**Background**

Chip makers that thin their 200 mm wafers lose good chips to the chipping and water of blade sawing. They want a stealth laser dicing machine. It focuses infrared pulses inside a wafer held on tape, leaving a weak layer along every street. A separate machine then stretches the tape and parts the chips.

**Goals**

- Work through a cassette of 25 wafers unattended, at 15 an hour or more, with 5 mm square chips and one pass per street.
- Scan at 800 mm/s or faster over every street, in both directions of the grid.
- Place the layer within 5 µm of the street's middle, and hold its depth within 2 µm as the surface varies.
- Let nothing but the tape touch the wafer.

**Constraints**

- Work: wafers to 0.725 mm thick on steel film frames (bore 250, outside 296, flats 276, 1.2 mm thick). The cassette measures 292 × 280 × 205 mm, has slots at 6.35 mm and weighs about 7.5 kg full.
- Size over all fittings: at most 1150 mm wide, 2050 deep and 2200 high. Mass: at most 2000 kg.
- Two people must be able to move it over a level floor without lifting gear. In use it must stand fast.
- Cleanroom at 20 to 25 °C.
- Site connections: 200 V three-phase fused at 16 A, dry air at 0.5 MPa, and a 100 mm exhaust at the rear.
- Laser class 1 when closed (IEC 60825-1), with interlocked guards to ISO 14119.
- Forty machines a year. Build cost at most €300,000 each, with at most €30,000 of one-off tooling for our own parts.
- We are a machine builder with machining, sheet-metal, welding, electrical and clean assembly shops. Regular suppliers cover foundry work, forging, moulding, printing, grinding, ceramics, extrusion, coating, optics, motion parts and circuit boards.

# The design

**What one wafer asks of the machine**

Fifteen wafers an hour is 240 s each. Chips of 5 mm on a 200 mm wafer mean about 40 streets each way, so 80 passes. If I scan at 1000 mm/s, the wafer itself takes 0.2 s a pass, and the ramps decide the rest. A 100 kHz laser then puts its pulses 10 µm apart (1000 / 100,000 mm).

The cutting forces are nil. The loads that matter are acceleration, a drive running into its stop, and the weight of the machine. Microns matter most, so lens and chuck must share one short, stiff loop that the cabinet doesn't touch.

**Which way the wafer moves**

I keep laser and lens still in the scan and move the wafer. A travelling head would drag the beam path along with it.

The fast X axis runs front to back and rides on the slow Y axis. I estimate 26 kg for its moving table. A 180 N ironless linear motor gives 180 / 26 = 6.9 m/s², and reaches 1000 mm/s in 72 mm and 0.145 s. A pass takes 0.2 + 2 × 0.145 = 0.49 s, and 80 passes take 39 s.

The other order, Y on top of X, would add a middle slide to the fast axis, and even 640 × 320 × 30 mm of iron weighs 44 kg. At the brief's 800 mm/s each ramp would then last 0.31 s and not 0.12 s. Over 80 passes that costs about 31 s a wafer, so it loses.

X travels from −295 to 310 mm, with limit sensors 5 mm before the buffers. That leaves 170 mm for the ramp beyond the wafer's edge at the tighter end. Y has a 400 W servo and a 20 × 5 ball screw, and reads a 0.02 µm glass scale, because a screw alone won't hold the street position I want. Theta turns 380°, so the crossing streets need no second handling.

The Y motor's rated thrust is 0.9 × 1.27 × 2π / 0.005 = 1440 N, and its peak is three times that, 4320 N. The Y stop must take this 48 mm above its foot. Its 44 × 20 mm upright sees 4320 × 48 / (44 × 20² / 6) = 71 MPa, or about 90 with the root fillet, against a yield of 240 for 6061-T6. The blow of the moving saddle on the stop's 8 mm pad comes on top, and has yet to be worked out.

**The iron between lens and chuck**

The base measures 815 × 960 mm and is 310 mm high to its deck. Solid iron of that size would weigh about 1750 kg and use up nearly the whole mass limit. Granite would weigh far less, but the base needs troughs for screw and cable chain, cross holes for lifting bars, and threads on its deck and front. In granite every thread becomes a bonded insert. I take ribbed grey iron, GJL-300, with walls of 31 to 35 mm, 26 mm ribs and a 41 mm deck. Saddle and portal are the same iron.

At 40 machines a year the tooling limit decides the process. Permanent patterns and core boxes for three large castings would have to come out of the €30,000. I use full-mould casting, with a milled foam pattern for each piece. All three are stress relieved and then machined on their seats. The cast faces of the base lie at least 4 mm behind its pads, so the cutter stays off them.

**Following the surface**

The Z slide sets the depth over 32 mm, with a braked servo and a 12 × 2 screw. It's too slow to follow a wafer at 1 m/s, so a piezo stage moves the objective by ±0.2 mm. A height sensor looks through the same lens. At Z's lower stop the lens is still about 8 mm over the chuck.

**Holding a wafer that may not be touched**

Only the back of the tape and the steel frame are free to be held. A porous alumina disc, 6 mm thick, sucks the tape flat. Four clamps hold the frame 3 mm lower, which keeps their plates 0.2 mm under the chuck's face as the lens passes. The plates' screw heads stand about 1.5 mm over it, still well below the lens. The disc is fired oversize and ground.

The table turns on a matched pair of angular contact bearings, 24 mm apart, with a ground spacer between the inner rings.

**Where the cassette goes**

Beside the stage, the width would be 815 for the base, 292 for the cassette and 110 for both cabinet walls: 1217 mm, over the 1150 allowed. So the cassette stands in front of the stage.

An elevator brings each slot to one height. The full spread is 24 × 6.35 = 152.4 mm, and its travel is 170. A puller draws the frame on to two centring rails, and a lifter with four suction cups lowers it on the chuck. Counting only 8 mm of each cup at 0.07 MPa, they hold 4 × 50 × 0.07 = 14 N against the 2 N of a framed wafer.

**A cabinet that keeps its hands off**

A welded chassis of 100 × 100 × 10 mm steel tube carries everything. The base stands on it through four rubber mounts, and the cabinet stands on it separately. If the cabinet stood on the base, every slammed door would reach the lens.

Four levelling feet carry the machine in use. Raised, they let it down on four castors whose wheels hang 4 mm off the floor. The average is 1800 / 4 = 450 kg a castor, but the weight lies toward the rear. I estimate its centre 330 mm in front of the rear castors, which stand 1000 mm from the front ones. The rear pair then takes 1800 × 670 / 1000 = 1210 kg, about 600 kg each. That holds only while all four wheels touch: if a front one hangs over a dip, the rear one on its side carries that whole side, 1800 / 2 = 900 kg, and a castor rated at 750 could break beside the people pushing. The weight may also lie off the middle of the width, where the castors stand 820 mm apart. At 100 mm off, and with the wheels trailing 30 mm sideways, the load is 1800 × 540 / 820 = 1190 kg. All four are rated at 1250 kg, on twin wheels of 80 mm. That leaves only 5% on guessed weights.

Such castors need 116 mm under the foot plates. That's why the tube is 100 mm high and not 150, and the levelling feet are 170 mm long. Their lock nuts now sit 2 mm above the edges of the lower side panels, so these panels come off before a move. With 1190 kg on one side, midway between its feet, 1270 mm apart, the tube sees 1190 × 9.81 × 1270 / 4 / 91,000 = 41 MPa, which is easy for S235 with its yield of 235. On the feet's M20 studs, free over 86 mm, the X motor's peak of 600 N sways the machine by 600 × 86³ / (4 × 3 × 210,000 × 4030) = 0.04 mm, and lens and chuck sway together. The rubber mounts add their own sway, which I still have to work out from their maker's stiffness.

The cabinet frame is slotted aluminium bar, 40 × 40 and 40 × 80, sawn and drilled. A welded steel frame would have to be machined or shimmed to line up the doors, while slot nuts let them be set. Panels and doors are 1.5 mm sheet, laser-cut and bent, because press tools would break the tooling limit. Stainless lines the rear wall and the far side of the process room, and coated mild steel does for its roof and front and for most of the outside.

Filtered air enters through the roof, falls past the wafer and leaves by slots at chuck height. The chiller, laser driver and power switchgear stand in a rear bay behind a wall, so much of their heat stays away from the stage.

**Made and bought**

Most brackets, slides and plates are milled from 6061-T6 aluminium and anodised. The table's column, hub and spindle are turned first. I buy the motors, ball screws, guides, scales, bearings, laser, lens, cameras, cylinders, valves, chiller and switchgear. The laser windows are bought cut and certified.

**Order of assembly**

1. Chassis, feet, mounts and base.
2. Y axis, saddle, X axis, then the rotary table with chuck and clamps.
3. Loader and its cover, while the head isn't yet in the way.
4. Portal, Z axis, head and laser bench. The portal is set square to the stage, and only then are its dowel holes reamed.
5. Cabinet frame, walls, electrics, air and wiring.
6. Roof, optics cover, doors and panels, then the interlock tests and trial wafers.

**Check against the brief**

- 15 wafers an hour: to be tested. Scanning takes 39 s of the 240 s; the rest is for handling and alignment.
- 800 mm/s over every street: met by calculation, at 1000 mm/s. Y is tight: one edge of the wafer comes under the lens just where the limit sensor trips. A half turn of theta brings the outermost streets to the roomy side.
- 5 µm across and 2 µm in depth: to be tested. Z has no scale of its own and relies on screw, motor encoder and piezo.
- Only the tape touches the wafer: met. Jaws, rails, cups and clamps all stay outside the frame's 250 mm bore, and the wafer is 200 mm.
- 25 wafers unattended: all slots are in reach; the full run is to be tested.
- Frames and cassette: met by their sizes. The cassette rests on a stage of 292 × 304 mm, and the rails close on the frame's 276 mm flats. Full, it weighs 7.5 × 9.81 = 74 N; the elevator lifts 0.9 × 0.32 × 2π / 0.005 = 360 N, stage included.
- Size: met, at 1008 × 1832 × 2000 mm over handle, switch knob, exhaust pipe, monitor visor and roof hood, against 1150 × 2050 × 2200.
- Mass: 1800 kg by estimate, to be weighed.
- Moving by two people: to be tested. The castors aren't yet shown to bear it, with 1190 kg on one rated at 1250: mass and centre must be weighed on the feet first, and a higher load needs stronger castors. Even on 80 mm wheels, thresholds will be a nuisance. Standing fast in use: met, on the four levelling feet with the wheels off the floor.
- Supply: met. All the two-phase loads hang on the same two cores and take 7.5 A there; with 5.5 A for the drives that is at most 13 A at rated load, under the 16 A fuse. Air at 0.5 MPa and the 100 mm exhaust: met.
- Cleanroom use, and holding alignment from 20 to 25 °C: to be tested.
- Class 1 and interlocks: to be tested. Every door has a two-channel switch that takes the torque off all six servo drives and blocks the laser; a service key can bridge the switches of the monitor and rack doors. Whether the walls behind those two doors then keep the light in is open; if they don't, the key must block the laser.
- Build cost and tooling: not costed; both sums are due before release. Foam patterns, bent sheet and stock bar serve the tooling limit.

One trade-off stays. The optics cover comes out only through the far side of the frame, so work on the whole bench means taking panels off. A small hatch gives access to the last mirror.

design.py (build123d, millimetres) builds the pieces and their assembly, and ends with product, the parts list, where each made piece names the folder of its shop programs. Its other words: bodies: what moves as one, the first standing still; joins: how the copies of a body hold; joints: a tree, each at 0 in the pose drawn; stops: copies that meet at the end of a range; loops: pins that close a linkage; couples: gears, screws, belts and cables; order: each copy with the way it comes from, and how far; show: about six seconds of the product at work; yearly: how many are made in a year; spec: the ratings, loads, sizes and flows of such a product; drives: what moves each axis; tools: tool points with their payload; unit: two parts of one bought reducer or screw; harnesses: wires and cables with their ends, holds and runs, cut to length; tolerances: datums, sizes and fits that matter, by piece. Part 1 of 11:

FILE: design.py
"""Stealth laser dicing system for 200 mm wafers on film frames.

The rear wall faces -y, the operator's front +y, the service door -x ("near") and the power bay +x ("far").
The machine's X axis (feed) runs along y and rides on its Y axis (index), which runs along x.
"""

import math
from collections import defaultdict, namedtuple
from contextlib import contextmanager
from itertools import accumulate, cycle

from build123d import *


# A pair (from, to) is a span along an axis; a triple is a size along x, y and z.

# ---- Cabinet
WIDTH, DEPTH, HEIGHT = 950, 1732, 1800
SHEET, STOUT_SHEET, LONGEST_BEND = 1.5, 2, 1600
SKIN = 15  # outer face of a panel to the frame
DOOR_DEPTH, GAP = 12, 2
SKIRT_Z, WAIST_Z, REAR_SEAM_Z = 100, 870, 1535
LOWER, UPPER = (SKIRT_Z, WAIST_Z - GAP / 2), (WAIST_Z + GAP / 2, HEIGHT)

# ---- Frame of slotted aluminium bars
BAR, SLOT_W, SLOT_ROOM, SLOT_LIP, SLOT_DEPTH, BAR_CORE, BAR_R = 40, 8, 20, 4.5, 12.5, 6.8, 3
BAR_LAND, LAND_TAP = 14, 14  # from a slot to the holes in the solid corner beside it; how deep a tap goes to pass that corner
NUT_W, NUT_NECK, NUT_DEPTHS, NUT_BEVEL, NUT_END = 13.6, 7.8, (1, 11), 2.5, 9  # slot 8 nuts: depths below the bar's face; from a hole to the end
NUT_PITCHES = {4: (30,), 5: (20, 100, 280), 6: (60,)}  # by thread: screws that span one of these share a long nut
SWITCH_HOLES, (SHORT_NUT, MIDDLE_NUT, LONG_NUT) = NUT_PITCHES[4][0], NUT_PITCHES[5]
NEAR_X, FAR_X, MID_X = SKIN + BAR / 2, WIDTH - SKIN - BAR / 2, 500
REAR_Y, WALL_RAIL_Y, MAIN_POST_Y, DOOR_POST_Y = SKIN + BAR / 2, 325, 387, 1030
ROOF_RAIL_Y, PARTITION_Y, FRONT_Y = 1130, 1360, DEPTH - SKIN - BAR / 2
FRAME_Z = (240, HEIGHT - STOUT_SHEET)
BOTTOM_Z, TOP_Z, ANNEX_FLOOR_Z, KICK_Z = FRAME_Z[0] + BAR / 2, FRAME_Z[1] - BAR / 2, 420, SKIRT_Z + BAR / 2
INSIDE_X = (NEAR_X + BAR / 2, FAR_X - BAR / 2)
INSIDE_Y = (REAR_Y + BAR / 2, FRONT_Y - BAR / 2)
SIDE_RAIL_Y, ANNEX_RAIL_Y = (MAIN_POST_Y + BAR, INSIDE_Y[1]), (INSIDE_Y[0], MAIN_POST_Y - BAR)
UPPER_POST_Z = (WAIST_Z + BAR, TOP_Z - BAR / 2)
BRACKET_LEG, BRACKET_W, BRACKET_T, BRACKET_RIB, BRACKET_HOLE = 38, 30, 5, 3, 22

# ---- Chassis
TUBE_W, TUBE_H, TUBE_WALL, TUBE_R, TUBE_CAP_T = 100, 100, 10, 14, 3
CHASSIS_Y, CHASSIS_Z = (MAIN_POST_Y - BAR, DEPTH - SKIN), FRAME_Z[0] - TUBE_H / 2
CHASSIS_XS = (SKIN + TUBE_W / 2, WIDTH - SKIN - TUBE_W / 2)
CROSS_TUBE_YS, FRONT_BOLT_PITCH = (420, 1260, 1665), 480
FOOT_PLATE, FOOT_PITCH, FOOT_OFFSET, CASTOR_OFFSET = (90, 240, 20), 1270, 75, 60
FOOT_PAD_D, FOOT_PAD_H, FOOT_STUD, FOOT_H = 90, 16, 20, 170
CASTOR_CROWN, CASTOR_WHEEL_D, CASTOR_WHEEL_W, CASTOR_DROP, CASTOR_AXLE = (88, 28), 80, 72, 76, 20
CASTOR_STEM, CASTOR_STEM_L, CASTOR_TRAIL = 20, 19, 30
MOUNT_D, MOUNT_H, MOUNT_PLATE, MOUNT_HOLES = 76, 40, (150, 76, 6), 120

# ---- Panels and doors: face, span along the floor, span in height, depth, stand-off
Panel = namedtuple("Panel", "face along z depth proud", defaults=(SKIN, 0))
RACK_DOOR = Panel("near", (0, 370), (SKIRT_Z, HEIGHT), DOOR_DEPTH, 15)
SERVICE_DOOR = Panel("near", (372, 1028), UPPER, DOOR_DEPTH)
STOP_PANEL = Panel("near", (1030, 1150), UPPER)
SIDE_WINDOW = Panel("near", (1152, DEPTH - SKIN), UPPER)
NEAR_LOWER = Panel("near", (372, 1150), LOWER)
NEAR_FRONT_LOWER = Panel("near", SIDE_WINDOW.along, LOWER)
REAR_TOP = Panel("rear", (0, WIDTH), (REAR_SEAM_Z + GAP / 2, HEIGHT))
REAR_MIDDLE = Panel("rear", (0, WIDTH), (UPPER[0], REAR_SEAM_Z - GAP / 2))
REAR_LOWER = Panel("rear", (0, WIDTH), LOWER)
POWER_PANEL = Panel("far", (SKIN + GAP, 386), (SKIRT_Z, HEIGHT))
FAR_UPPER, FAR_LOWER, FAR_PITCH = Panel("far", (388, 1051), UPPER), Panel("far", (388, 1051), LOWER), 665
CASSETTE_DOOR = Panel("front", (0, 483), UPPER, DOOR_DEPTH)
MONITOR_DOOR = Panel("front", (485, WIDTH), UPPER, DOOR_DEPTH)
LOADER_LOWER, CONTROL_LOWER = Panel("front", CASSETTE_DOOR.along, LOWER), Panel("front", MONITOR_DOOR.along, LOWER)
PANEL_SCREW_PITCH, WINDOW_RIM, PANE_LAP, PANE_T = 400, 62, 10, 4
WINDOW_RIMS = {SIDE_WINDOW: (WINDOW_RIM,) * 4, CASSETTE_DOOR: (WINDOW_RIM, 28, 50, 120)}  # at its first and last edge, below and above
PANEL_SCREW, PANEL_SCREW_L, PANEL_SHOULDER_D, PANEL_SCREW_HEAD = 5, SKIN + NUT_DEPTHS[1], 10, (14, 2.5)
HOOK_L, HOOK_FOOT, HOOK_TOE, HOOK_PLAY = 340, 20, 7.5, 0.5  # a rail inside a panel hooks behind the lip of a slot
HOOK_LIFT = HOOK_TOE - SHEET - HOOK_PLAY + 0.25
VENT_SLOT, VENT_PITCH = (34, 4.5), (42, 9)
GRILLE_AT, DUCT_AT, DUCT_D, DUCT_OUT, DUCT_COLLAR = (535, 1636), (642, 1632), 100, 50, 112
FLUE, FLUE_Z, INTAKE_Z, INTAKE_SLOT, INTAKE_PITCH, INTAKE_SLOTS = (120, 60), (900, 1700), 975, (96, 8), 13, 10
INLET_BOX = Panel("rear", (700, WIDTH), (1610, HEIGHT), 18, 18)
INLET_VENT_X, INLET_VENT_ROWS = 858, {1735: 10, 1635: 3}  # rows of slots, by the height of their field
INLET_FAN_AT = (800, 1680)
PULLS_AT, SMALL_PULL_AT, PULL, SMALL_PULL = ((428, 1195), (540, 1195)), (62, 1575), (36, 110, 12), (22, 50, 12)
SQUARE_PULL_AT, SQUARE_PULL = (527, 1735), (34, 34, 10)
HATCH_AT, HATCH = (612, 700), (205, 200)
FAN, FAN_HOLES, FAN_T = 92, 82.5, 25
HINGE_IN, KNUCKLE_R, HINGE_PIN, HINGE_H, LUG_H, HINGE_REACH, HINGE_INSET, DOOR_SWING = 6, 4.2, 5, 40, 16, 29, 90, 92
HINGE_PIN_L, HINGE_OVERSWING = 30, 20  # the hinge itself is free for this many degrees beyond the stay's stop
Hinge = namedtuple("Hinge", "piece h screw count pitch sink zs", defaults=(None,))
PLAIN_HINGE, RACK_HINGE = Hinge("Hinge block", HINGE_H, 5, 2, 20, 5.5), Hinge("Rack hinge block", HINGE_H, 5, 2, 20, 10.5)
MONITOR_HINGE = Hinge("Monitor hinge leaf", 90, 6, 3, 30, 6.5, (962, 1534))  # the lower one lies under the switch pocket
ACTUATOR = (56, 16, 5)  # the coded magnet that works an interlock switch, face to face
CATCH = (*ACTUATOR[:2], SKIN - SHEET - ACTUATOR[2])
STAY_L, STAY_W, STAY_T, STAY_SLOT_FROM, STAY_PLAY, STAY_DROP = 200, 20, 3, 42, 0.3, 12  # a slotted link under the top bar
STAY_PIVOT = (110, HINGE_IN - SKIN - BAR / 2 + BAR_LAND)  # on the upper hinge's lug: from its pin along the door, and outward
STAY_PIN, STAY_THREAD, STAY_THREAD_L, STAY_HEAD = 8, 6, 9, (13, 5.5)  # shoulder screws
DOOR_RIB, DOOR_RIB_Z = (80, 12), (920, 1720)  # a channel that keeps the wide service door from twisting
HANDLE_AT, HANDLE_L, HANDLE_OUT, HANDLE_D = (995, 1220), 130, 30, 12
CASSETTE_PULL_AT = (220, 892)  # a finger recess in the bottom rail
SIDE_STOP_AT, FRONT_STOP_AT, SIDE_KEY_AT, MAIN_SWITCH_AT = (1095, 1600), (552, 1122), (1095, 1250), (200, 1480)
BUTTON_HOLE, STOP_GUARD_D, STOP_CAP_D, STOP_TRAVEL = 22.3, 66, 40, 4  # IEC 60947-5-1 panel hole
BARREL_D, BARREL_L, BEZEL_D, CONTACT_BLOCK, ISOLATOR_BLOCK = 22, 14, 29, (30, 42, 45), (54, 70, 62)
ISOLATOR_KNOB_D, ISOLATOR_BRACKET_H = 52, 80
KEY_PLUG_D, KEY_PLUG_Z, KEY_BOW, KEY_BOW_Z, KEY_PLATE = 14, (-8, 9), (20, 2, 18), 22, 34
SCREEN_AT, SCREEN, BEZEL, VISOR_D, VISOR_R = (714, 1378), (304, 228), (410, 356, 42), 52, 12  # 15 inch screen
MONITOR, SCREEN_SINK, SCREEN_ROOM, VESA = (356, 280, 36), 6, 3, 100
MONITOR_BAY, CLIP_PAD = (92, 32, 22), 1.5  # the sockets' bay reaches in through the door, and the leads leave it upward
POCKET_AT, POCKET, SWITCH_PITCH, SWITCH_RISE = (822, 1088), (204, 125, 12), 57, 20  # the pocket is no deeper than the door

# ---- Roof
ROOF_X, ROOF_SEAM_Y = (SKIN, WIDTH - SKIN), ROOF_RAIL_Y + 8  # both sheets lie on the bars all round, at the near side under the strips
STRIP_EDGE_X, STRIP_SEAM_YS = 62, (94, 296, 1150)
PIVOT_AT = (HINGE_IN - RACK_DOOR.proud, HINGE_IN)  # the rack door's hinge line
PIVOT_LEAF_X, PIVOT_LEAF_Y, PIVOT_LEAF_T, PIVOT_EYE_D = (-12, 11), (SKIN + GAP, 92), 4, 12
PIVOT_FOOT, PIVOT_ARM_T, PIVOT_PLAY, PIVOT_PIN_L = 34, 6, 0.5, 10
PIVOT_H = HEIGHT - FRAME_Z[1] + PIVOT_LEAF_T + PIVOT_PLAY + PIVOT_ARM_T
LID_X, LID_Y, LID_H, LID_KNOB_X, LID_KNOB_Y = (65, 402), (52, 1010), 12, (84, 320), (82, 930)
LID_VENT_AT, LID_SLOT, LID_PITCH, LID_COUNT = (275, 680), (16, 8), (24, 20), (6, 17)
LID_KNOBS = [(x, y) for x in LID_KNOB_X for y in LID_KNOB_Y]
ROOF_VENT_AT, ROOF_VENTS = (235, 200), (6, 18)  # under the lid, over the rear bay only: the process room's roof is shut
KNOB_D, KNOB_H, KNOB_SHOULDER_D, KNOB_STUD, KNOB_STUD_L, CLINCH_SHANK = 32, 20, 8, 4, 8, 5.4
STRIP_SCREWS = {"Front roof strip": (400, 2), "Dark roof strip": (756, 2), "Pale roof strip": (100, 2)}  # pitch and count
ROOF_SCREW_XS, SOCKET_AT, SOCKET_D = (150, 820), (250, 1540), 70
HOOD_X, HOOD_Y, HOOD_H, HOOD_FLAT, HOOD_R, HOOD_FOOT = (409, 915), (325, 1105), 200, 575, 24, 20
HOOD_SLOT_AT, HOOD_SLOT = (382, 182), (24, 26)  # from the hood's rear foot
FILTER_FAN, FILTER_FAN_Y, FILTER_MOUTH = (400, 400, 130), 620, 360

# ---- Process room
WALL_Y, WALL_FLANGE, WALL_SCREW_Z = WALL_RAIL_Y + BAR / 2, 36, 770
WALL_SEAM_Z = 1340  # the wall is two sheets, which meet level with the underside of the optics cover
LINER_Y, LINER_Z, SILL_Y, SILL = (385, 1335), (560, 1335), (570, 985), (68, 70)
WALL_STRIP_AT, WALL_STRIP, HAT_FOOT = (170, 1200), (20, 600, 12), 14
WALL_SHELF_AT, WALL_SHELF, SEAM_STRIP_AT, SEAM_STRIP = (400, 1075), (220, 30, 22), (386, 1425), (16, 170)
TRUNK_X, TRUNK_Z, TRUNK_DEPTH = (70, 392), (1530, 1720), 90
LAMP, LAMP_AT = (420, 32, 24), (437, 820)
GUARD_LOCK, GUARD_LOCK_HEAD, GUARD_LOCK_Z, TONGUE, TONGUE_Z = (130, 34, 34), 32, 1440, (16, 34, 30), 1384
LATCH_X, LATCH_H, LATCH_DEPTH, LATCH_Z, LATCH_TONGUE_Z = (-18, 8), 44, 26, 1186, 1232  # about the door post's slot
LATCH_BOLT_AT, LATCH_BOLT_D, LATCH_BOLT_OUT, LATCH_STROKE = (-7.5, GUARD_LOCK[2] / 2), 6, 18, 15
LATCH_TUBE_AT = (105, 1125)
PARTITION_Z, PORT_WINDOW = (1176, FRAME_Z[1]), (350, 480)

# ---- The work
FRAME_BORE, FRAME_D, FRAME_FLATS, FRAME_T, FRAME_NOTCHES = 250, 296, 276, 1.2, (-60.4, 63.5)  # SEMI G74 style film frame 200
WAFER_D, WAFER_T, TAPE_D, TAPE_T = 200, 0.725, 262, 0.1  # SEMI M1 wafer 200

# ---- Stage
LOAD_X, MID_Y, LOAD_Y = 270, 820, 1120  # the chuck stands at LOAD_X, MID_Y and is loaded at LOAD_X, LOAD_Y
LENS_X, LENS_Y, SCOPE_Y = 470, 800, 540
Y_STROKE, THETA_RANGE, Z_RANGE = 305, 380, (-12, 20)
OVERTRAVEL, LIMIT_LEAD = 10, 5  # from the loading place on to the buffers; the limit sensors trip this far ahead of them
X_RANGE, Y_RANGE = (-295, LOAD_Y - MID_Y + OVERTRAVEL), (-OVERTRAVEL, Y_STROKE)
BASE_X, BASE_Y = (-200, 615), (-460, 500)  # about the chuck's axis
BASE_Z, BASE_H, BASE_WALL, BASE_DECK, BASE_RIB, CAST_R = FRAME_Z[0] + MOUNT_H, 310, 35, 45, 26, 12
BASE_RIBS_X, BASE_RIBS_Y, BASE_FEET_X = (70, 340), (-250, 250), (-80, 495)
BASE_NICHE, BASE_FOOT_T, BASE_CORE_D, BASE_CORE_Z = (100, 100, 130), 30, 110, 120
PAD_H, PAD_W, RIM_H, RIM_W, TROUGH_W, TROUGH_X, TROUGH_DEPTH = 10, 50, 30, 55, 110, -70, 45
RELIEF, DATUM_H, DATUM_W, LEAD_IN = 4, 3, 10, 0.5  # cast faces lie RELIEF behind the pads; one rail of each pair is set against a datum shoulder
CHAIN_PIT_X, CHAIN_PIT_Y, CABLE_WAY_X = (-48, 465), (280, 401), (310, 380)
Guide = namedtuple("Guide", "w h screw sink height block_w block_l across along block_screw")
GUIDE_15 = Guide(15, 15, 4, 5.3, 28, 34, 61, 26, 26, 4)  # ISO 12090-1 profile rails and blocks
GUIDE_15_SHORT = GUIDE_15._replace(block_l=41, along=0)  # short blocks have two holes
GUIDE_20 = Guide(20, 17.5, 5, 8.5, 30, 44, 77, 32, 36, 5)
GUIDE_25 = Guide(23, 22, 6, 9, 40, 48, 84, 35, 35, 6)
RAIL_PITCH, BLOCK_LIFT, BLOCK_PLAY, BLOCK_CAP = 60, 4.5, 0.05, 9
Y_RAIL_L, Y_RAIL_GAUGE, Y_BLOCK_PITCH = 640, 500, 180
X_RAIL_L, X_RAIL_GAUGE, X_BLOCK_PITCH = 880, 260, 170
DECK_Z = BASE_Z + BASE_H
SADDLE_Z = DECK_Z + PAD_H + GUIDE_25.height
SADDLE, SADDLE_FLOOR, SADDLE_TROUGH, SADDLE_RELIEF = (320, 910, 55), 35, 236, 15
CARRIAGE_Z, CARRIAGE = SADDLE_Z + SADDLE[2] + GUIDE_20.height, (312, 260, 25)
TRACK_X, TRACK_L, TRACK_H, TRACK_SPINE, TRACK_GAP, TRACK_BEVEL = (-60, 50), 800, 45, 35, 12, 8
SADDLE_POCKETS = ((140, 210), (335, 435))
COIL_L, COIL_X, COIL_HEAD, COIL_T = 180, 64, 24, 10
X_SCALE_X, X_SCALE, Y_SCALE_Y, Y_SCALE, READER, READ_GAP = -90, (16, 680, 25), 110, (16, 380, 25), (16, 40, 24), 1
END_PLATE, BUFFER_D, BUFFER_PITCH = (300, 10, 110), 20, 180
BUFFER_LS = [(SADDLE[1] - CARRIAGE[1]) / 2 - abs(end) for end in X_RANGE]
FRONT_BUFFER_D = 25  # the front buffers are the shorter, and so the stouter
Y_STOP, Y_STOP_Y, Y_PAD = (20, 44, 90), -190, (8, 36, 24)
Y_STOP_FOOT, Y_STOP_ROOT_R, Y_STOP_SCREW_IN = (30, 30), 8.5, 12  # reach and height of its foot under the saddle; from the toe to the screws
SENSOR, SENSOR_X, FLAG = (14, 26, 22), 95, (10, 30, 27)
SENSOR_EYE, SENSOR_EYE_D, SENSOR_SCREWS = 9, 6, (-8, 1)  # the sensing face lies at the end toward the dog
SENSOR_REACH = FLAG[1] / 2 - LIMIT_LEAD + SENSOR_EYE  # from an end of the travel to the middle of its sensor
Y_SENSOR_Y, SADDLE_EYES = -110, (80, 600)
UNION_BLOCK, UNION_BLOCK_Y, UNION_PITCH, TUBE_UNION = (110, 24, 32), -428, 26, (12, 46)
CARRIAGE_COVER, COVER_POST_D, COVER_POST_H, COVER_POSTS = (316, 340, 60), 10, 100, (276, 240)
TARGET_AT, TARGET_POST, TARGET_HEAD, TARGET = (142, -137), 14, (14, 14, 16), (10, 10, 1.5)
AMPLIFIER_AT, AMPLIFIER, POWER_LEAD_AT, LEAD_HOLE = (104, -146), (36, 36, 20), (104, -92), 10
POWER_HEAD, POWER_HEAD_DROP, ABSORBER_DEPTH = (24, 22, 12), 4, 3  # its face lies this far under the chuck's
HOSE_WAY_ANGLE, HOSE_WAY_W, HOSE_WAY_L, HOSE_WAY_DEPTH, READER_SLOT, COIL_LEAD_Y = 135, 36, 104, 14, (14, 56, 100), 82

# ---- Cable chains
Chain = namedtuple("Chain", "w h wall radius lug tongue")  # lug and tongue: the end bracket behind the first pin, and its tooth for a cable tie
STAGE_CHAIN, PULLER_CHAIN = Chain(38, 28, 3, 55, 24, 16), Chain(22, 15, 2, 28, 4, 9)
CHAIN_STEP, CHAIN_SCREWS, CHAIN_TAB, CHAIN_TAB_SCREWS = 30, (20, -17), ((-11, 7), 22), ((-6, 2), 16)  # degrees a link in the bend
X_CHAIN_AT, X_LINKS = (-185, 70, 59), (6, 6)  # the fixed end's pin, from the saddle's underside; links in the fixed and in the moving run
Y_CHAIN_AT, Y_LINKS = (-92, 305, -14), (1, 6)  # the moving end's pin
PULLER_CHAIN_AT, PULLER_LINKS = (139, 924, 1047), (17, 0)  # the moving end's pin
TRAY_Y, TRAY_FLANGE_Y, TRAY_W, TRAY_LIP, TRAY_DROP = (-250, 125), (-140, 125), 50, 20, 36
CHAIN_BRACKET_Y, COVER_NOTCH_Y, CHAIN_HANGER = (66, 98), 62, (10, 28, 76)

# ---- Ball screw drives
Motor = namedtuple("Motor", "side length pilot shaft shaft_l circle screw flange")
MOTOR_400W, MOTOR_100W = Motor(60, 115, 50, 14, 30, 70, 5, 7), Motor(40, 82, 30, 8, 25, 46, 4, 5)
BRAKE_MOTOR = MOTOR_100W._replace(length=112)
Kit = namedtuple("Kit", "size d journal end bearing thrust race race_w centre width length cap cap_holes gap "
                        "coupling coupling_l lock lock_l nut flange nut_holes block block_w tail screw small grub")
LARGE = Kit("Large", 20, 15, 12, 6002, 7002, 32, 9, 35, 84, 96, 6, 36, 8, 34, 36, 24, 10, 36, 10, 48, 40, 64, 22, 8, 4, 10)
SMALL = Kit("Small", 12, 10, 8, 6000, 7000, 26, 8, 22, 56, 72, 5, 27, 6, 19, 26, 16, 8, 22, 8, 31, 30, 40, 18, 5, 3, 5)
Feed = namedtuple("Feed", "kit motor stroke lead reach")  # reach: screw's axis to the face that its nut block is screwed to
Y_DRIVE = Feed(LARGE, MOTOR_400W, Y_RANGE[1] - Y_RANGE[0], 5, 60)
Z_DRIVE = Feed(SMALL, BRAKE_MOTOR, Z_RANGE[1] - Z_RANGE[0], 2, 24)
LIFT_RANGE = (-8, 162)
ELEVATOR_DRIVE = Feed(SMALL, BRAKE_MOTOR, LIFT_RANGE[1] - LIFT_RANGE[0], 5, 24)
PULLER_DRIVE = Feed(SMALL, MOTOR_100W, 420, 10, 24)
PILOT_H, PILOT_DEPTH, COUPLING_BORE_DEPTH, BUMPER_D, HUB_SCREW_IN = 2.5, 3, 16, 28, 5
SEAT_GRIP = 0.02  # ISO 286 N7 housing bores
CAP_NIP = 0.2  # the thrust bearings stand this far out of their bracket, so that the cap clamps their outer rings
CHANNEL_DEPTH = SMALL.centre + Z_DRIVE.reach - GUIDE_15.height

# ---- Rotary table and chuck; heights above the carriage
THETA_Z, CHUCK_Z = CARRIAGE_Z + CARRIAGE[2], 950
COLUMN_D, COLUMN_H, COLUMN_FLANGE_D, COLUMN_FLANGE_T, COLUMN_BOLTS = 140, 130, 176, 12, 158
THETA_BORE, THETA_RACE, THETA_RACE_W, THETA_SHOULDER, THETA_NUT_ROOM, LOWER_RACE_Z = 50, 80, 16, 72, 90, 74  # ISO 15 bearings 7010
THETA_SEAT = THETA_RACE + 0.02  # the outer rings slip in and are set in retaining compound; the journal is js5, so that no fit adds to the preload
THETA_SPACER_D, THETA_SPACER_BORE, THETA_SPACER_L = 58, THETA_BORE + 0.1, COLUMN_H - LOWER_RACE_Z - 2 * THETA_RACE_W  # ground to the length of the column's shoulder as measured
STATOR_D, ROTOR_D, ROTOR_BORE, STATOR_Z, ROTOR_Z = 115, 70, 45, (20, 60), (25, 58)
DISC_D, DISC_BORE, DISC_Z, THETA_NUT_D, THETA_NUT_H, THETA_NUT_PITCH = 75, 40, (8, 16), 70, 11, 1.5
SPINDLE_BORE, SPINDLE_FLANGE_D, SPINDLE_Z, SPINDLE_BOLTS, SPIGOT_D, SPIGOT_H, SPIGOT_PLAY = 32, 110, (8, 144), 88, 50, 4, 0.04
ANGLE_READER, COLUMN_PILOT, COLUMN_PLAY = (24, 14, 19), 124, 0.15
STEM_SEAT, STEM_PLAY, STEM_TANG, TANG_SLOT = 28, 0.3, 6, 10  # the union's stem floats in the hub, which drives it by a tang
STEM_SEAL, STEM_SEAL_GROOVE, STEM_SEAL_ZS = (13, 1.5), (13.6, 2.1), (8, 16, 24)  # O-rings; root diameter and width of their grooves
UNION_D, UNION_H, UNION_STEM, UNION_FOOT_D, UNION_SCREWS = 28, 120, 16, 52, 40
UNION_PORTS, UNION_PORT_X, UNION_RINGS, STEM_WAYS, UNION_WAY_D, VACUUM_WAY_D = 23, 30, (80, 100), 9, 2.5, 4
UNION_GALLERY_D = 18
COLUMN_BOLT_ANGLE, STATOR_OUTLET, LEAD_SLOT, CARRIAGE_TIE = 20, (42, 54), 9, (-104, 118)
CHUCK_SEAL, CHUCK_SEAL_GROOVE = (12, 2), (3, 1.5)  # ISO 3601 O-ring and face groove
HUB_D, HUB_H, CHUCK_D, CHUCK_H, CHUCK_BEVEL, CHUCK_BOLTS = 184, 36, 216, 20, 2, 164
POROUS_D, POROUS_T, GROOVE_DS, GROOVE_W, GROOVE_DEPTH, SUCTION_D = 200, 6, (50, 100, 140, 184), 3, 1.5, 6
CLAMP_R, CLAMP_DROP, CLAMP_SWING = 160, 15, 90  # the finger's axis, from the chuck's axis and below its face
HANDS = ("Left", "Right")  # the clamps alternate, so that their ports face the branch fittings
CLAMP_CASES = [f"{hand} clamp actuator case-{k}" for k in (1, 2) for hand in HANDS]
CLAMP_X, CLAMP_L, CLAMP_ZS, CLAMP_NOTCH, CLAMP_SEAT = (-28, 8), 96, (-23, 12), 46, -14
CLAMP_STEP, CLAMP_SHOULDER, CLAMP_PINS, CLAMP_PIN_D = (-9, 2), (64, 7), 80, 2.5  # one end steps down at (x, z); the notch widens above z; holes for a setting gauge
ROD_D, ROD_PLAY, ROD_PITCH, ROD_DROP, ROD_R, ROD_SPOT_R = 8, 0.1, 64, 16, (68, 160), 84
VANE_D, VANE_W, VANE_BAND, VANE_SHAFT, VANE_SHAFT_L, ARM_W, ARM_OFFSET = 26, 24, (1.5, 1), 5, 44, 8, 17
FINGER_X, FINGER_W, FINGER_HOLE, ARM_D, CLAMP_SET_X = (-28, 6), 60, 2, 12, -20
FINGER_Z, PULL_DOWN = CLAMP_ZS[1] + TAPE_T + FRAME_T, CLAMP_DROP - CLAMP_ZS[1]
CLAMP_PORTS, CLAMP_WAY_D, BRANCH_R, AIRWAY_D, SPOT_FACE_D = ((-8, -8.5), (3, -8.5)), 2, 91.5, 4, 14
AIRWAYS = ((36, 12), (54, 20))  # angle and height in the hub: to shut the clamps, and to open them
BRANCHES = [(angle + turn, z) for turn in (0, 180) for angle, z in AIRWAYS]
FITTING_D, FITTING_L, TUBE_D, BRANCH_L, BRANCH_PITCH = 9, 14, 4, 34, 10

# ---- Portal and optics
PORTAL_X, PORTAL_Z, PORTAL_TOP = 760, DECK_Z + RIM_H, 1340
LEG, LEG_PITCH, LEG_FOOT, LEG_BOLTS, PORTAL_WALL = (125, 150), 700, (220, 30), (70, 186), 25
BEAM_H, BEAM_OUT, NOSE_OUT = 260, 60, 160
LEG_BOSS, LEG_BOSS_Z = (24, 60), 200
LEG_TOE, LEG_HEEL, LEG_APRON = 20, (66, 50), (125, 96)  # the foot's toe, the raised block at its outer end, and the base's pad before it
RIM_PAD_X, RIM_PAD_W, RIM_HOLE_PITCH = (225, 440), 36, 80  # beside the rear rim: three holes for the stage's shipping lock
PORTAL_PIN, PORTAL_PIN_L, PORTAL_EYES, BENCH_PAD, HAUNCH = 10, 40, (10, 412), 36, 30
HEAD_X, HEAD_Y, HEAD_Z, HEAD_T = PORTAL_X - NOSE_OUT, (480, 880), (1040, 1335), 20
HEAD_BOLTS = [(u, v) for u in (78, 180, 290) for v in (-65, 140)] + [(-50, 140)]
HEAD_WINDOW_Y, HEAD_WINDOW_Z = (650, 705), (1130, 1290)
SLIDE_T, SLIDE_CHANNEL, SMALL_GAUGE = 30, 58, 100
Z_RAIL_L, Z_MID, Z_BLOCK_PITCH, Z_MOTOR_Z, Z_SLIDE, Z_WING = 220, 1170, 90, 1222, (144, 200), (200, 50, 15)
ENGINE, ENGINE_Z, ENGINE_WALL, ENGINE_LID = (109, 150, 220), 1080, 10, 3
PIEZO, PIEZO_TRAVEL, OBJECTIVE_D, OBJECTIVE_L, OBJECTIVE_THREAD = (60, 60, 36), 0.2, 34, 70, 26
GUARD_Y, GUARD_Z, GUARD_SHOULDER, GUARD_DEPTH = (-45, 75), (-88, 98), 14, 95  # about the lens and the engine's floor
KEYHOLE_Y, KEYHOLE_D, KEYHOLE_L = GUARD_Y[0] + 14, 9, 9
HEIGHT_SENSOR, HEIGHT_SENSOR_AT, SNOUT_Z, SNOUT_D, SNOUT_BORE = (90, 110, 72), (660, 1050), 1066, 22, 12
PIEZO_BORE, PIEZO_NOSE, OBJECTIVE_PITCH, SPLITTER, IR_CAMERA, IR_LAMP = 40, 4, 0.706, 40, (36, 32, 80), (36, 32, 40)
DICHROIC_D, DICHROIC_H, SPLITTER_PLATE = 24, 18, (16.5, 23, 1)
SCOPE_BRACKET, SCOPE_Z, SCOPE_COVER_Z, SCOPE_COVER, SCOPE_COVER_RETURN, LIGHT_COVER = (96, 140, 30), 1150, 1175, (158, 230), 65, (86, 105)
SCOPE_HOLES, SCOPE_VENTS, SCOPE_SLOT_AT, SCOPE_SLOT, SCOPE_SLOT_ANGLE = ((-23, 105), (23, 105), (-23, -50)), (6, 4, 102), (11, -44), (30, 12), -30
SHELF_X, SHELF_Y, SHELF_H, SCOPE_HOOD = (424, 464), (440, 655), 18, (86, 36)  # over the camera's cover, under the bench
CAMERA, SCOPE_LENS_D, SCOPE_LENS_L, RING_LIGHT_D, RING_LIGHT_H = (44, 44, 58), 30, 130, 70, 20
FOCUS_CELL_Z = (-72, -48)  # the tunable lens that focuses the camera
BENCH_X, BENCH_Y, BENCH_T, BEAM_HEIGHT, OPTICS_COVER_H = (400, 885), (355, 1250), 25, 30, 215
MIRROR_HATCH, MIRROR_HATCH_Z, MIRROR_HATCH_LAP = (130, 125), 1450, 16
BENCH_BOLTS = [(x, y) for x in (725, 865) for y in (425, 1215)] + [(630, 520), (630, 850)]
LASER, LASER_X, LASER_Y, FOLD_Y = (150, 420, 100), 770, 640, 1100
SHUTTER_Y, ATTENUATOR_Y, EXPANDER_X, SHUTTER_ARM, SHUTTER_SWING = 900, 1000, 620, 32, 45
MIRROR_MOUNT, MIRROR_FOOT, MIRROR_BORE, MIRROR_D, MIRROR_T, BEAM_BORE, BEAM_TUBE_D = 60, 6, 12, 25.4, 6, 16, 25
CELL_D, CELL_T, CELL_SCREWS, CELL_GAP, CELL_RING, CELL_GROOVE = 44, 9, 38, 1.5, (28, 2.5), (2.5, 0.5)
BENCH_EYES, BENCH_LEAD_AT, BENCH_LEAD_D, HEAD_LEAD_AT, HEAD_LEAD_D = (440, 700), (660, 960), 20, (-35, 120), 16
BEAM_TUBE_L, STAND_T, STAND_FOOT, SOLENOID_SHAFT, SHAFT_FLAT, SHUTTER_T, SHUTTER_W, SHUTTER_HEEL = 85, 14, 16, 5, 0.5, 7, 18, 8
SHUTTER_HEEL_X = -10  # from the pivot, so that the heel stays out of the beam as it swings up
SOLENOID_D, SOLENOID_L, ATTENUATOR, EXPANDER_D, EXPANDER_L = 34, 24, (60, 80, 66), 36, 110

# ---- Loader
TRANSFER_Z, CASSETTE_Y = 1010, 1515
CASSETTE, SLOTS, SLOT_PITCH, FIRST_SLOT, SLOT_H, LEDGE, SLOT_PLAY = (292, 280, 205), 25, 6.35, 25.4, 3.2, 6, 1.5
STAGE_Z = TRANSFER_Z - FIRST_SLOT - (SLOTS - 1) * SLOT_PITCH
LOADER_Y, LOADER_WALL, LOADER_TOP = MID_Y + BASE_Y[1], (400, 20, 795), 1155
LOADER_BOLTS = [(x, z) for x in (-165, 165) for z in (390, 570)]
PORT_Z, PORT_W, PULLER_PORT = (1002, 1047), 300, (96, 1128)
LIFT_RAIL_L, LIFT_RAIL_Z, LIFT_MOTOR_Z, LIFT_SLIDE = 280, 778, 490, (190, 240)
STAGE, GUSSET, GUSSET_PITCH, LOCATOR = (292, 304, 12), (12, 230, 170), 170, (120, 16, 14)
CASSETTE_PIN, CASSETTE_PIN_L, CASSETTE_PIN_PITCH = 6, 16, 220
PULLER_BEAM_Y, PULLER_BEAM_Z, PULLER_BEAM_T = (887, 1560), (975, LOADER_TOP), 10
PULLER_RAIL_L, PULLER_RAIL_Z, PULLER_SCREW_Z, PULLER_Y, PULLER_W = 490, 1050, 1102, 926, 44
ARM_Y, ARM_Z, JAW_W, JAW_T, JAW_TIP_Y, JAW_STROKE, JAW_CYLINDER = (890, 904), (1022, 1040), 48, 2, 968, 2.5, (30, 20, 20)
JAW_LIFT, PULLER_MARGIN = 1.7, 5  # the open jaw over the frame, less than its stroke; the puller works this far short of its buffers
PULLER_X, PULLER_T, STAGE_BACK = LOAD_X - LOADER_WALL[0] / 2, 28, LOADER_Y + LOADER_WALL[1] + GUIDE_15.height - CASSETTE_Y
UPPER_JAW_L, JAW_ROD, JAW_ROD_L, RAIL_TONGUE, LEDGE_H = 62, 6, 14, (16, 6), 10
JAW_SHOE_Z = TRANSFER_Z + FRAME_T + JAW_LIFT + JAW_T - ARM_Z[0]
JAW_DROP, JAW_BEVEL = ARM_Z[0] - TRANSFER_Z + TAPE_T, 20
RAIL_SLIDE, RAIL_TABLE, RAIL_STROKE, CENTRING_Y, CENTRING = (64, 40, 20), (36, 40, 12), 15, (975, 1318), (26, 18)
LEDGE_DROP, LEDGE_W, RAIL_FLARE = 0.3, LEDGE + 0.25, 3  # the ledges lie under the height at which the jaw carries a frame
LEDGE_RAMP = (12, 2.5)  # the lead-in at each end of a ledge
BRIDGE_Y, BRIDGE_W, BRIDGE_T, PICK_PLATE = (1150, 1338), 276, 15, (90, 12, 140)
PICK_CYLINDER, PICK_Z, PICK_STROKE, PICK_RODS, PICK_ROD_D = (83, 36, 137), 1099, 100, 54, 12
PICK_FIRST_STROKE, PICK_TANDEM = 38, (50, 36, 58)  # a second piston on top pushes the rods down to a frame on the rails
PAD_CIRCLE, PAD_D, PAD_L, SPIDER_T, SPIDER_W, SPIDER_WAY_Z, SPIDER_WAY_D, SPIDER_TIP, SPIDER_PORT = 274, 10, 25, 14, 16, 9.5, 3, 16, 60
PICK_ROD_L, SPIDER_Z = 132, CHUCK_Z - CLAMP_DROP + FINGER_Z + PICK_STROKE + PAD_L
HANDLER_COVER_Z, HANDLER_COVER_L, PULLER_COVER_Y = (1022, 1300), 446, (1385, 1560)
HANDLER_SCREW_ZS, HANDLER_SIDE_SCREW_ZS = (1090, 1140), (1040, 1140)
SKIRT_X, SKIRT_BAND, SKIRT_LIP, SKIRT_NOTCH = (60, 404), (1018, 1070), 10, (12, 290)  # the top skirt; a notch in its lip, and where it lies
STEP_XS, STEP_ZS, STEP_SLOPE = ((72, 326), (72, 320)), ((984, 1034), (974, 996)), (8, 14)  # the two lower skirts; the last slopes out toward the chuck
CHEEK_Z = (LOADER_TOP + 1, HANDLER_COVER_Z[1] - SHEET)
HANDLER_HATCH, HANDLER_HATCH_AT, HANDLER_HATCH_LAP = (256, 264), (262, 1188), 14  # over valves, sensor box and pick-up
MANIFOLD, MANIFOLD_Y, HOSE_SLOT, HOSE_SLOT_Y = (130, 60, 50), 1222, (150, 24), 1296
FRAME_SENSOR, FRAME_SENSOR_AT, FRAME_EYE, FRAME_EYE_D = (32, 12, 20), (310, 1215), 15, 6  # over the frames' flats, and over the raised cassette
SENSOR_POST_Z, SENSOR_POST_T, SENSOR_POST_FOOT, SENSOR_POST_RELIEF, REFLECTOR = (1120, 1223), 16, 30, 6, (20, 6, 0.5)
SENSOR_BOX, SENSOR_BOX_AT, SENSOR_BOX_PITCH = (28, 128, 18), (95, 1220), 20
REEDS = {"latch": ("SHUT",), "pickup": ("UP", "RAILS", "DOWN"), "near": ("IN", "OUT"), "far": ("IN", "OUT"), "jaw": ("SHUT",)}  # the cylinders' switches, by socket of the box

# ---- Electrics and services
CONTROL_X, CONTROL_FACE_Y, CONTROL_STEP_Z = (524, 892), 1520, (300, 1590)
CONTROL_W, CONTROL_FLANGE = 2 * INSIDE_X[1] - sum(CONTROL_X), 40  # over its side flanges, of which the far one lies on the waist bar
POWER_FACE_X, POWER_Z, POWER_DEPTH = 790, (485, 1560), 55
DIN_W, DIN_H, DIN_L, DIN_BARB = 35, 7.5, 260, 0.6  # IEC 60715 top-hat rail
Device = namedtuple("Device", "w h d poles")
LEVER_OUT, UNIT_SEAM = 3, 0.6
BREAKER, MAIN_CONTACTOR, CONTACTOR = Device(75, 130, 68, 3), Device(88, 106, 106, 3), Device(63, 81, 81, 4)
RELAY, TERMINALS, SUPPLY = Device(31, 75, 70, 4), Device(160, 50, 42, 20), Device(45, 125, 113, 9)
SIGNAL_TERMINALS, BAY_TERMINALS = TERMINALS._replace(w=218.4, poles=42), TERMINALS._replace(w=41.6, poles=8)
SAFETY_RELAY, IO_UNIT, PROTECTORS = Device(45, 100, 112, 9), Device(90, 90, 70, 10), Device(140, 73, 65, 8)
POWER_ROWS = ((1340, [("Main contactor", MAIN_CONTACTOR)] * 2), (1185, [("Breaker", BREAKER)] * 3), (1030, [("Contactor", CONTACTOR)] * 3),
              (855, [("Contactor", CONTACTOR)] * 3), (720, [("Circuit protectors", PROTECTORS), ("Bay terminals", BAY_TERMINALS)]))
CONTROL_ROWS = ((1490, [("Power supply", SUPPLY)] * 2 + [("Terminal row", TERMINALS)]), (1120, [("Signal terminals", SIGNAL_TERMINALS)]),
                (970, [("Logic unit", IO_UNIT)] + [("Relay", RELAY)] * 3 + [("Safety relay", SAFETY_RELAY)]))
SERVO_DRIVE, SERVO_PITCH, SERVO_Z = (40, 150, 135), 56, 1300
FERRITE, FERRITE_AT, FERRITE_STEM, FERRITE_FOOT = (28, 14, 12), (-10, -114, 120), 6, (18, 2)  # outside, bore and length; a ring under each drive, on its motor cable
COMPUTER, LINE_FILTER, LINE_FILTER_Z = (320, 170, 140), (150, 90, 60), 540
CARDS, CARD_PITCH, CARD_BRACKET, CARD_Z, CARD_SOCKET_PITCH = 9, 30, (20, 1, 98), 87, 32
EARTH_BAR, EARTH_BAR_Z, EARTH_WAYS, EARTH_STUD = (120, 12, 16), 635, 12, (4, 4, 14)
EARTH_GROUPS = {"earth in": (1, 2), "earth out": (3, 9), "earth": (10, 10)}  # first and last way of each; one conductor to a way
BOARD_HOLE, BOARD_BARB = 3.2, 0.35
IO_BOARD, INTERLOCK_BOARD, BOARD_T, BOARD_INSET, STANDOFF_H, BOARD_Z = (160, 110), (110, 110), 1.6, 5, 10, 740
CHILLER, LASER_DRIVER, PIEZO_DRIVER = (420, 240, 340), (420, 240, 180), (110, 200, 160)
RACK_AT, STAND, PIEZO_DRIVER_AT, FLOOR_T = (330, 200), (480, 250, 400), (690, 168), 3
FLOOR_SCREW_XS = {"Rear floor bar": (195, 755), "Annex bar": (600, 880)}
STRAP_ZS, CLIP_ZS, COVER_SWITCH_ZS, POWER_SCREW_ZS = (940, 1410), (820, 1100), (800, 1060), (300, 1640)
STRAP_SPAN, STRAP_HOLE_PITCH = MAIN_POST_Y - BAR / 2 - REAR_Y, 90
STRAP_H, CABLE_CLIP, COVER_SWITCH = 40, (80, 44, 10), (80, 26, CATCH[2] - 1)
UTILITY_X, FLOW_METER, METER_BRACKET, TEE_BRACKET = (480, 840), (32, 32, 146), (92, 64, 150), (100, 170, 40)
METER_Z, TEE_AT, TEE_D, TEE_H, TEE_RUN = 240, (790, 230), 20, 50, 64
METER_PITCH, HOSE_GUIDE, GUIDE_WINDOW = 48, (30, 64), (56, 30)  # the bracket's lower flange runs on and turns down to a plate with a window
SEPARATOR, SEPARATOR_BOWL, SEPARATOR_AT = (40, 40, 32), (34, 70), (0, 44)  # under the tees' bracket
METER_PORTS, HOSE_D, TEE_SPOTS = 100, 10, ((-22, 95), (22, 140))
REGULATOR_AT, EJECTOR_AT, MANIFOLD_AT = (525, 290), (645, 270), (750, 350)
REGULATOR, EJECTOR, DUMP_VALVE, DUMP_COIL, PLUG_STEM = (53, 170, 64), (36, 100, 70), (26, 26, 40), (22, 34), 14
SUCTION_UNION, SUCTION_UNION_AT = (12, 40, 9), (315, 1175)
VALVES, VALVE_PITCH, VALVE_W, OUTLET_PITCH, BLANK_T = 6, 20, 16, 16, 4
STATIONS = {  # outlets of each station: a 5/2 valve has two, a 3/2 valve one, or a second for a gauge, a blanking plate none
    "Valve manifold": {"jaw": 2, "pickup": 2, "latch": 1, "first stroke": 1, "near": 2, "far": 2},
    "Table valve manifold": {"shut": 2, "release": 2, **{f"spare {k}": 0 for k in range(1, VALVES - 1)}}}
FIRST_OUTLET = {name: first for stations in STATIONS.values() for name, first in zip(stations, accumulate(stations.values(), initial=0))}
DRIVE_SOCKET, SOCKET_H, MOTOR_SOCKETS = (15, 32, 1), 3, {"encoder": 12, "power": 34}  # on a motor, from its tail
COMPARE_SOCKETS = {"gate": -9, "tracking": 9}  # on its top
BRAKE_SOCKET_Z, BRAKED, BRAKE_AMPS = 40, ("elevator", "Z"), 0.3  # on its top: the 24 V inlet of its brake relay; the axes that have a brake
DRIVE_SOCKETS = {"safe off": (-10, 24), "mains": (-10, -14), "power": (-10, -52), "network": (10, 24), "scale": (10, -14), "encoder": (10, -52)}

# ---- Ways of cables and hoses
TIE_MOUNT, TIE_SLOT, TIE_STUD, TIE_HOLE, TIE_HOLES = (14, 12, 7), (6, 2.5), 4, 4.5, 12
TIE_PITCH, TIE_SLACK, TIE_BASE, HEAD_TIE_AT = 140, 2, (28, 2), (20, 60)
SERVICE_AT, SERVICE_BRACKET, SERVICE_TEE, SERVICE_PITCH, SERVICE_HOLE = (79, 730), (40, 22, 24), (10, 55, 18), 12, (100, 285)  # by the rear wall

HINGE_TIE_Z, DOOR_TIE_AT, RIBBON_X, RIBBON_ZS, RIBBON_SLOT = 1520, (780, 1690), 817, (807, 1568), (50, 14)
GROMMET_BORE, GROMMET_HOLE, GROMMET_D, GROMMET_LIP = 36, 42, 48, 3
GLAND, GLAND_FLATS, GLAND_H, GLAND_NUT_H, MAINS_D = 20, 24, 26, 6, 11  # EN 62444 cable gland M20
MAINS_ENTRY, FLOOR_HOLES, FAN_LEAD_AT = (868, 318), {"power": (822, 292), "signals": (650, 298)}, (850, 372, 1700)
MAINS_STRIP_Z = 500  # where the mains cable's jacket ends
LEAD_BUSH_BORE, LEAD_BUSH_FLANGE, SADDLE_LEAD_AT = 7, (22, 3), (108, 175)
NEAR_LANE, FAR_LANE, LANE_ZS = CONTROL_X[0] + 13, CONTROL_X[1] - 13, (1405, 1058, 872)  # on the face of the control plate
DIVIDER_X, DIVIDER_LANES, SENSOR_HOLE, ROOF_HOLE_Z = MID_X - BAR / 2, {"camera": 1430, "rear": 1490, "roof": 1620}, (1408, 940), 1725
SENSOR_OUTLETS, BAY_HOLE = {"stage": (770, 620), "Y": (840, 640)}, (92, 650)
EARTH_STUDS, EARTH_PAD = {"bay": (85, 560), "base": (850, 500), "frame": (MID_X + BAR_LAND, 1470), "control": (550, 1555), "control back": (850, 500)}, 30  # in the order of fitting
DRIVEN, OUTLET_Z = ("Z", "puller", "elevator", "theta", "X", "Y"), 1180  # the servo drives, from the divider
DIVIDER_HOLE, WALL_HOLE, LEG_WAY, LEG_WAY_D, HOSE_NOTCH, HOSE_NOTCH_Z = (1408, 400), (760, 750), (52, 90), 50, (90, 50), 1195
CHANNEL, CHANNEL_LIP, CHANNEL_Y, CHANNEL_Z = (44, 52), 16, (312, 1390), 368
CHANNEL_X = MID_X + (BAR + CHANNEL[0]) / 2
CONDUIT_AT, CONDUIT_BORE, CONDUIT_D = (755, 378, 878), 20, 27
HOLDER_D, HOLDER_H, HOLDER_BAND, HOLDER_RIB, HOLDER_FOOT = 36, 108, 36, (2.5, 6), (52, 4, 12)  # ribs: depth and pitch; foot: reach, thickness and lip
FEED_Z, UMBILICAL_AT, UMBILICAL_NOTCH, TRUNK_Y, COOLANT_D = 1555, (745, 1400), 44, 323, 8
PORT_L, PORT_WALL = 8, 2
Port = namedtuple("Port", "foot out d", defaults=(TUBE_D,))  # push-in ports of bought units
PORTS = {
    **{piece: [Port((VALVE_PITCH * (k - (VALVES - 1) / 2), OUTLET_PITCH * (n - 0.5), MANIFOLD[2]), (0, 0, 1)) for k, outlets in enumerate(stations.values()) for n in range(outlets)]
       + [Port((MANIFOLD[0] / 2, 18, 14), (1, 0, 0), HOSE_D)] for piece, stations in STATIONS.items()},
    "Filter regulator": [Port((side * REGULATOR[0] / 2, 0, REGULATOR[2] / 2), (side, 0, 0), HOSE_D) for side in (1, -1)],
    "Vacuum ejector": [Port((-EJECTOR[0] / 2, 20, 20), (-1, 0, 0), HOSE_D)] + [Port((x, 25, EJECTOR[2]), (0, 0, 1), 6) for x in (-EJECTOR[0] / 4, EJECTOR[0] / 4)]
    + [Port((-EJECTOR[0] / 4, 0, EJECTOR[2]), (0, 0, 1))],  # the chuck's gauge port
    "Mist separator": [Port((SEPARATOR[0] / 2, 0, SEPARATOR[2] / 2), (1, 0, 0), HOSE_D), Port((0, SEPARATOR[1] / 2, SEPARATOR[2] / 2), (0, 1, 0), HOSE_D)],
    "Dump valve": [Port((-DUMP_VALVE[0] / 2, 0, DUMP_VALVE[2] / 2), (-1, 0, 0), HOSE_D)],
    "Jaw cylinder case": [Port((-JAW_CYLINDER[0] / 2, 0, z), (-1, 0, 0)) for z in (5.5, 14.5)],
    "Latch cylinder case": [Port((2, 0, LATCH_DEPTH), (0, 0, 1))],
    "Rail cylinder case": [Port((x, 12, -RAIL_SLIDE[2]), (0, 0, -1)) for x in (-8, 8)],
    "Pickup cylinder case": [Port((-PICK_CYLINDER[0] / 2, 0, z), (-1, 0, 0)) for z in (104, 128)]
    + [Port((-PICK_TANDEM[0] / 2, 0, PICK_CYLINDER[2] + PICK_TANDEM[2] - 14), (-1, 0, 0))],
    "Chiller": [Port((CHILLER[0] / 2, y, CHILLER[2] - 50), (1, 0, 0), COOLANT_D) for y in (-40, -10)],
    "Laser head": [Port((UMBILICAL_AT[0] - LASER_X + x, -LASER[1] / 2, 24), (0, -1, 0), COOLANT_D) for x in (-7, 7)],
}

# ---- Screws, by size: ISO 261 pitch, ISO 273 clearance, ISO 4762 and ISO 7380 heads
PITCH = {3: 0.5, 4: 0.7, 5: 0.8, 6: 1, 8: 1.25, 10: 1.5, 12: 1.75, 16: 2, 20: 2.5}
TAP_DRILL = {3: 2.5, 4: 3.3, 5: 4.2, 6: 5, 8: 6.8, 10: 8.5, 12: 10.2, 16: 14, 20: 17.5}
CLEAR = {3: 3.4, 4: 4.5, 5: 5.5, 6: 6.6, 8: 9, 10: 11, 12: 13.5, 16: 17.5, 20: 22}
COUNTERBORE = {3: 6.5, 4: 8, 5: 9.5, 6: 11, 8: 14, 10: 17.5, 12: 20, 16: 26}
CAP, BUTTON = "ISO4762", "ISO7380"
CAP_HEAD = {3: (5.5, 2.5), 4: (7, 3), 5: (8.5, 4), 6: (10, 5), 8: (13, 6), 10: (16, 8), 12: (18, 10), 16: (24, 14)}
BUTTON_HEAD = {3: (5.7, 2), 4: (7.6, 2.5), 5: (9.5, 3), 6: (10.5, 4)}
SET_SCREW = 4
CORNER_R = 3.5  # inside corners of milled outlines
STUD_L = 6  # of spacers and fittings
LENGTHS = {  # the screws that are kept in stock
    CAP: {3: (6, 10, 16, 20), 4: (8, 12, 16, 25, 30, 35), 5: (16, 25, 35, 45), 6: (16, 20, 25, 35), 8: (16, 25, 45, 70), 10: (16, 35), 12: (50,), 16: (50,)},
    BUTTON: {3: (5,), 4: (6, 8), 5: (10,)}}

X, Y, Z = Vector(1, 0, 0), Vector(0, 1, 0), Vector(0, 0, 1)
CUT = Mode.SUBTRACT
SIDES = (-1, 1)


# ======== Features. A sketch across X has the axes (y, z), across Y (x, z), across Z (x, y).

def mid(span):
    return (span[0] + span[1]) / 2


def extent(span):
    return abs(span[1] - span[0])


def both(width, about=0):
    return (about - width / 2, about + width / 2)


def corners(across, along, about=(0, 0)):
    return [(u, v) for u in both(across, about[0]) for v in both(along, about[1])]


def circle(d, count, start=45):
    turns = [math.radians(start + 360 * k / count) for k in range(count)]
    return [(d / 2 * math.cos(a), d / 2 * math.sin(a)) for a in turns]


def row(pitch, count, about=0):
    return [about + pitch * (k - (count - 1) / 2) for k in range(count)]


def pull(sketch, axis, span, mode=Mode.ADD):
    """Extrudes a sketch over a span of the axis."""
    plane = Plane.YZ if axis == X else Plane.XZ if axis == Y else Plane.XY
    extrude(Pos(axis * min(span)) * (plane * sketch), amount=extent(span), dir=axis, mode=mode)


def block(xs, ys, zs, mode=Mode.ADD):
    with Locations((mid(xs), mid(ys), mid(zs))):
        Box(extent(xs), extent(ys), extent(zs), mode=mode)


def slab(axis, span, us, vs, r, mode=Mode.ADD):
    """A plate or pocket with round corners."""
    with BuildSketch(mode=Mode.PRIVATE) as outline, Locations((mid(us), mid(vs))):
        RectangleRounded(extent(us), extent(vs), r)
    pull(outline.sketch, axis, span, mode)


def rod(axis, span, d, spots=((0, 0),), mode=Mode.ADD, bore=0):
    with BuildSketch(mode=Mode.PRIVATE) as outline, Locations(*spots):
        Circle(d / 2)
        if bore:
            Circle(bore / 2, mode=CUT)
    pull(outline.sketch, axis, span, mode)


def bore(axis, span, d, spots=((0, 0),)):
    rod(axis, span, d, spots, CUT)


def prism(axis, span, points, r=0, mode=Mode.ADD, rounded=None):
    """An outline with all its corners rounded to r, or only those whose numbers are listed."""
    with BuildSketch(mode=Mode.PRIVATE) as outline:
        Polygon(*points, align=None)
        if r:
            fillet(outline.vertices() if rounded is None else [outline.vertices().sort_by_distance(points[k])[0] for k in rounded], r)
    pull(outline.sketch, axis, span, mode)


def hexagon(span, flats, mode=Mode.ADD):
    with BuildSketch(mode=Mode.PRIVATE) as outline:
        RegularPolygon(flats / 2, 6, major_radius=False)
    pull(outline.sketch, Z, span, mode)


def turned(*points, mode=Mode.ADD):
    """Revolves an outline of (diameter, z) about Z."""
    with BuildSketch(Plane.XZ, mode=Mode.PRIVATE) as outline:
        Polygon(*[(d / 2, z) for d, z in points], align=None)
    revolve(outline.sketch, Axis.Z, mode=mode)


def seat(mouth, floor, d):
    """A bore about Z with a lead-in at its mouth."""
    inward = math.copysign(LEAD_IN, floor - mouth)
    turned((0, mouth), (d + 2 * LEAD_IN, mouth), (d, mouth + inward), (d, floor), (0, floor), mode=CUT)


Pad = namedtuple("Pad", "axis span us vs r", defaults=(4,))  # span: from inside the casting to the machined face


def pads(listed):
    for pad in listed:
        slab(*pad)
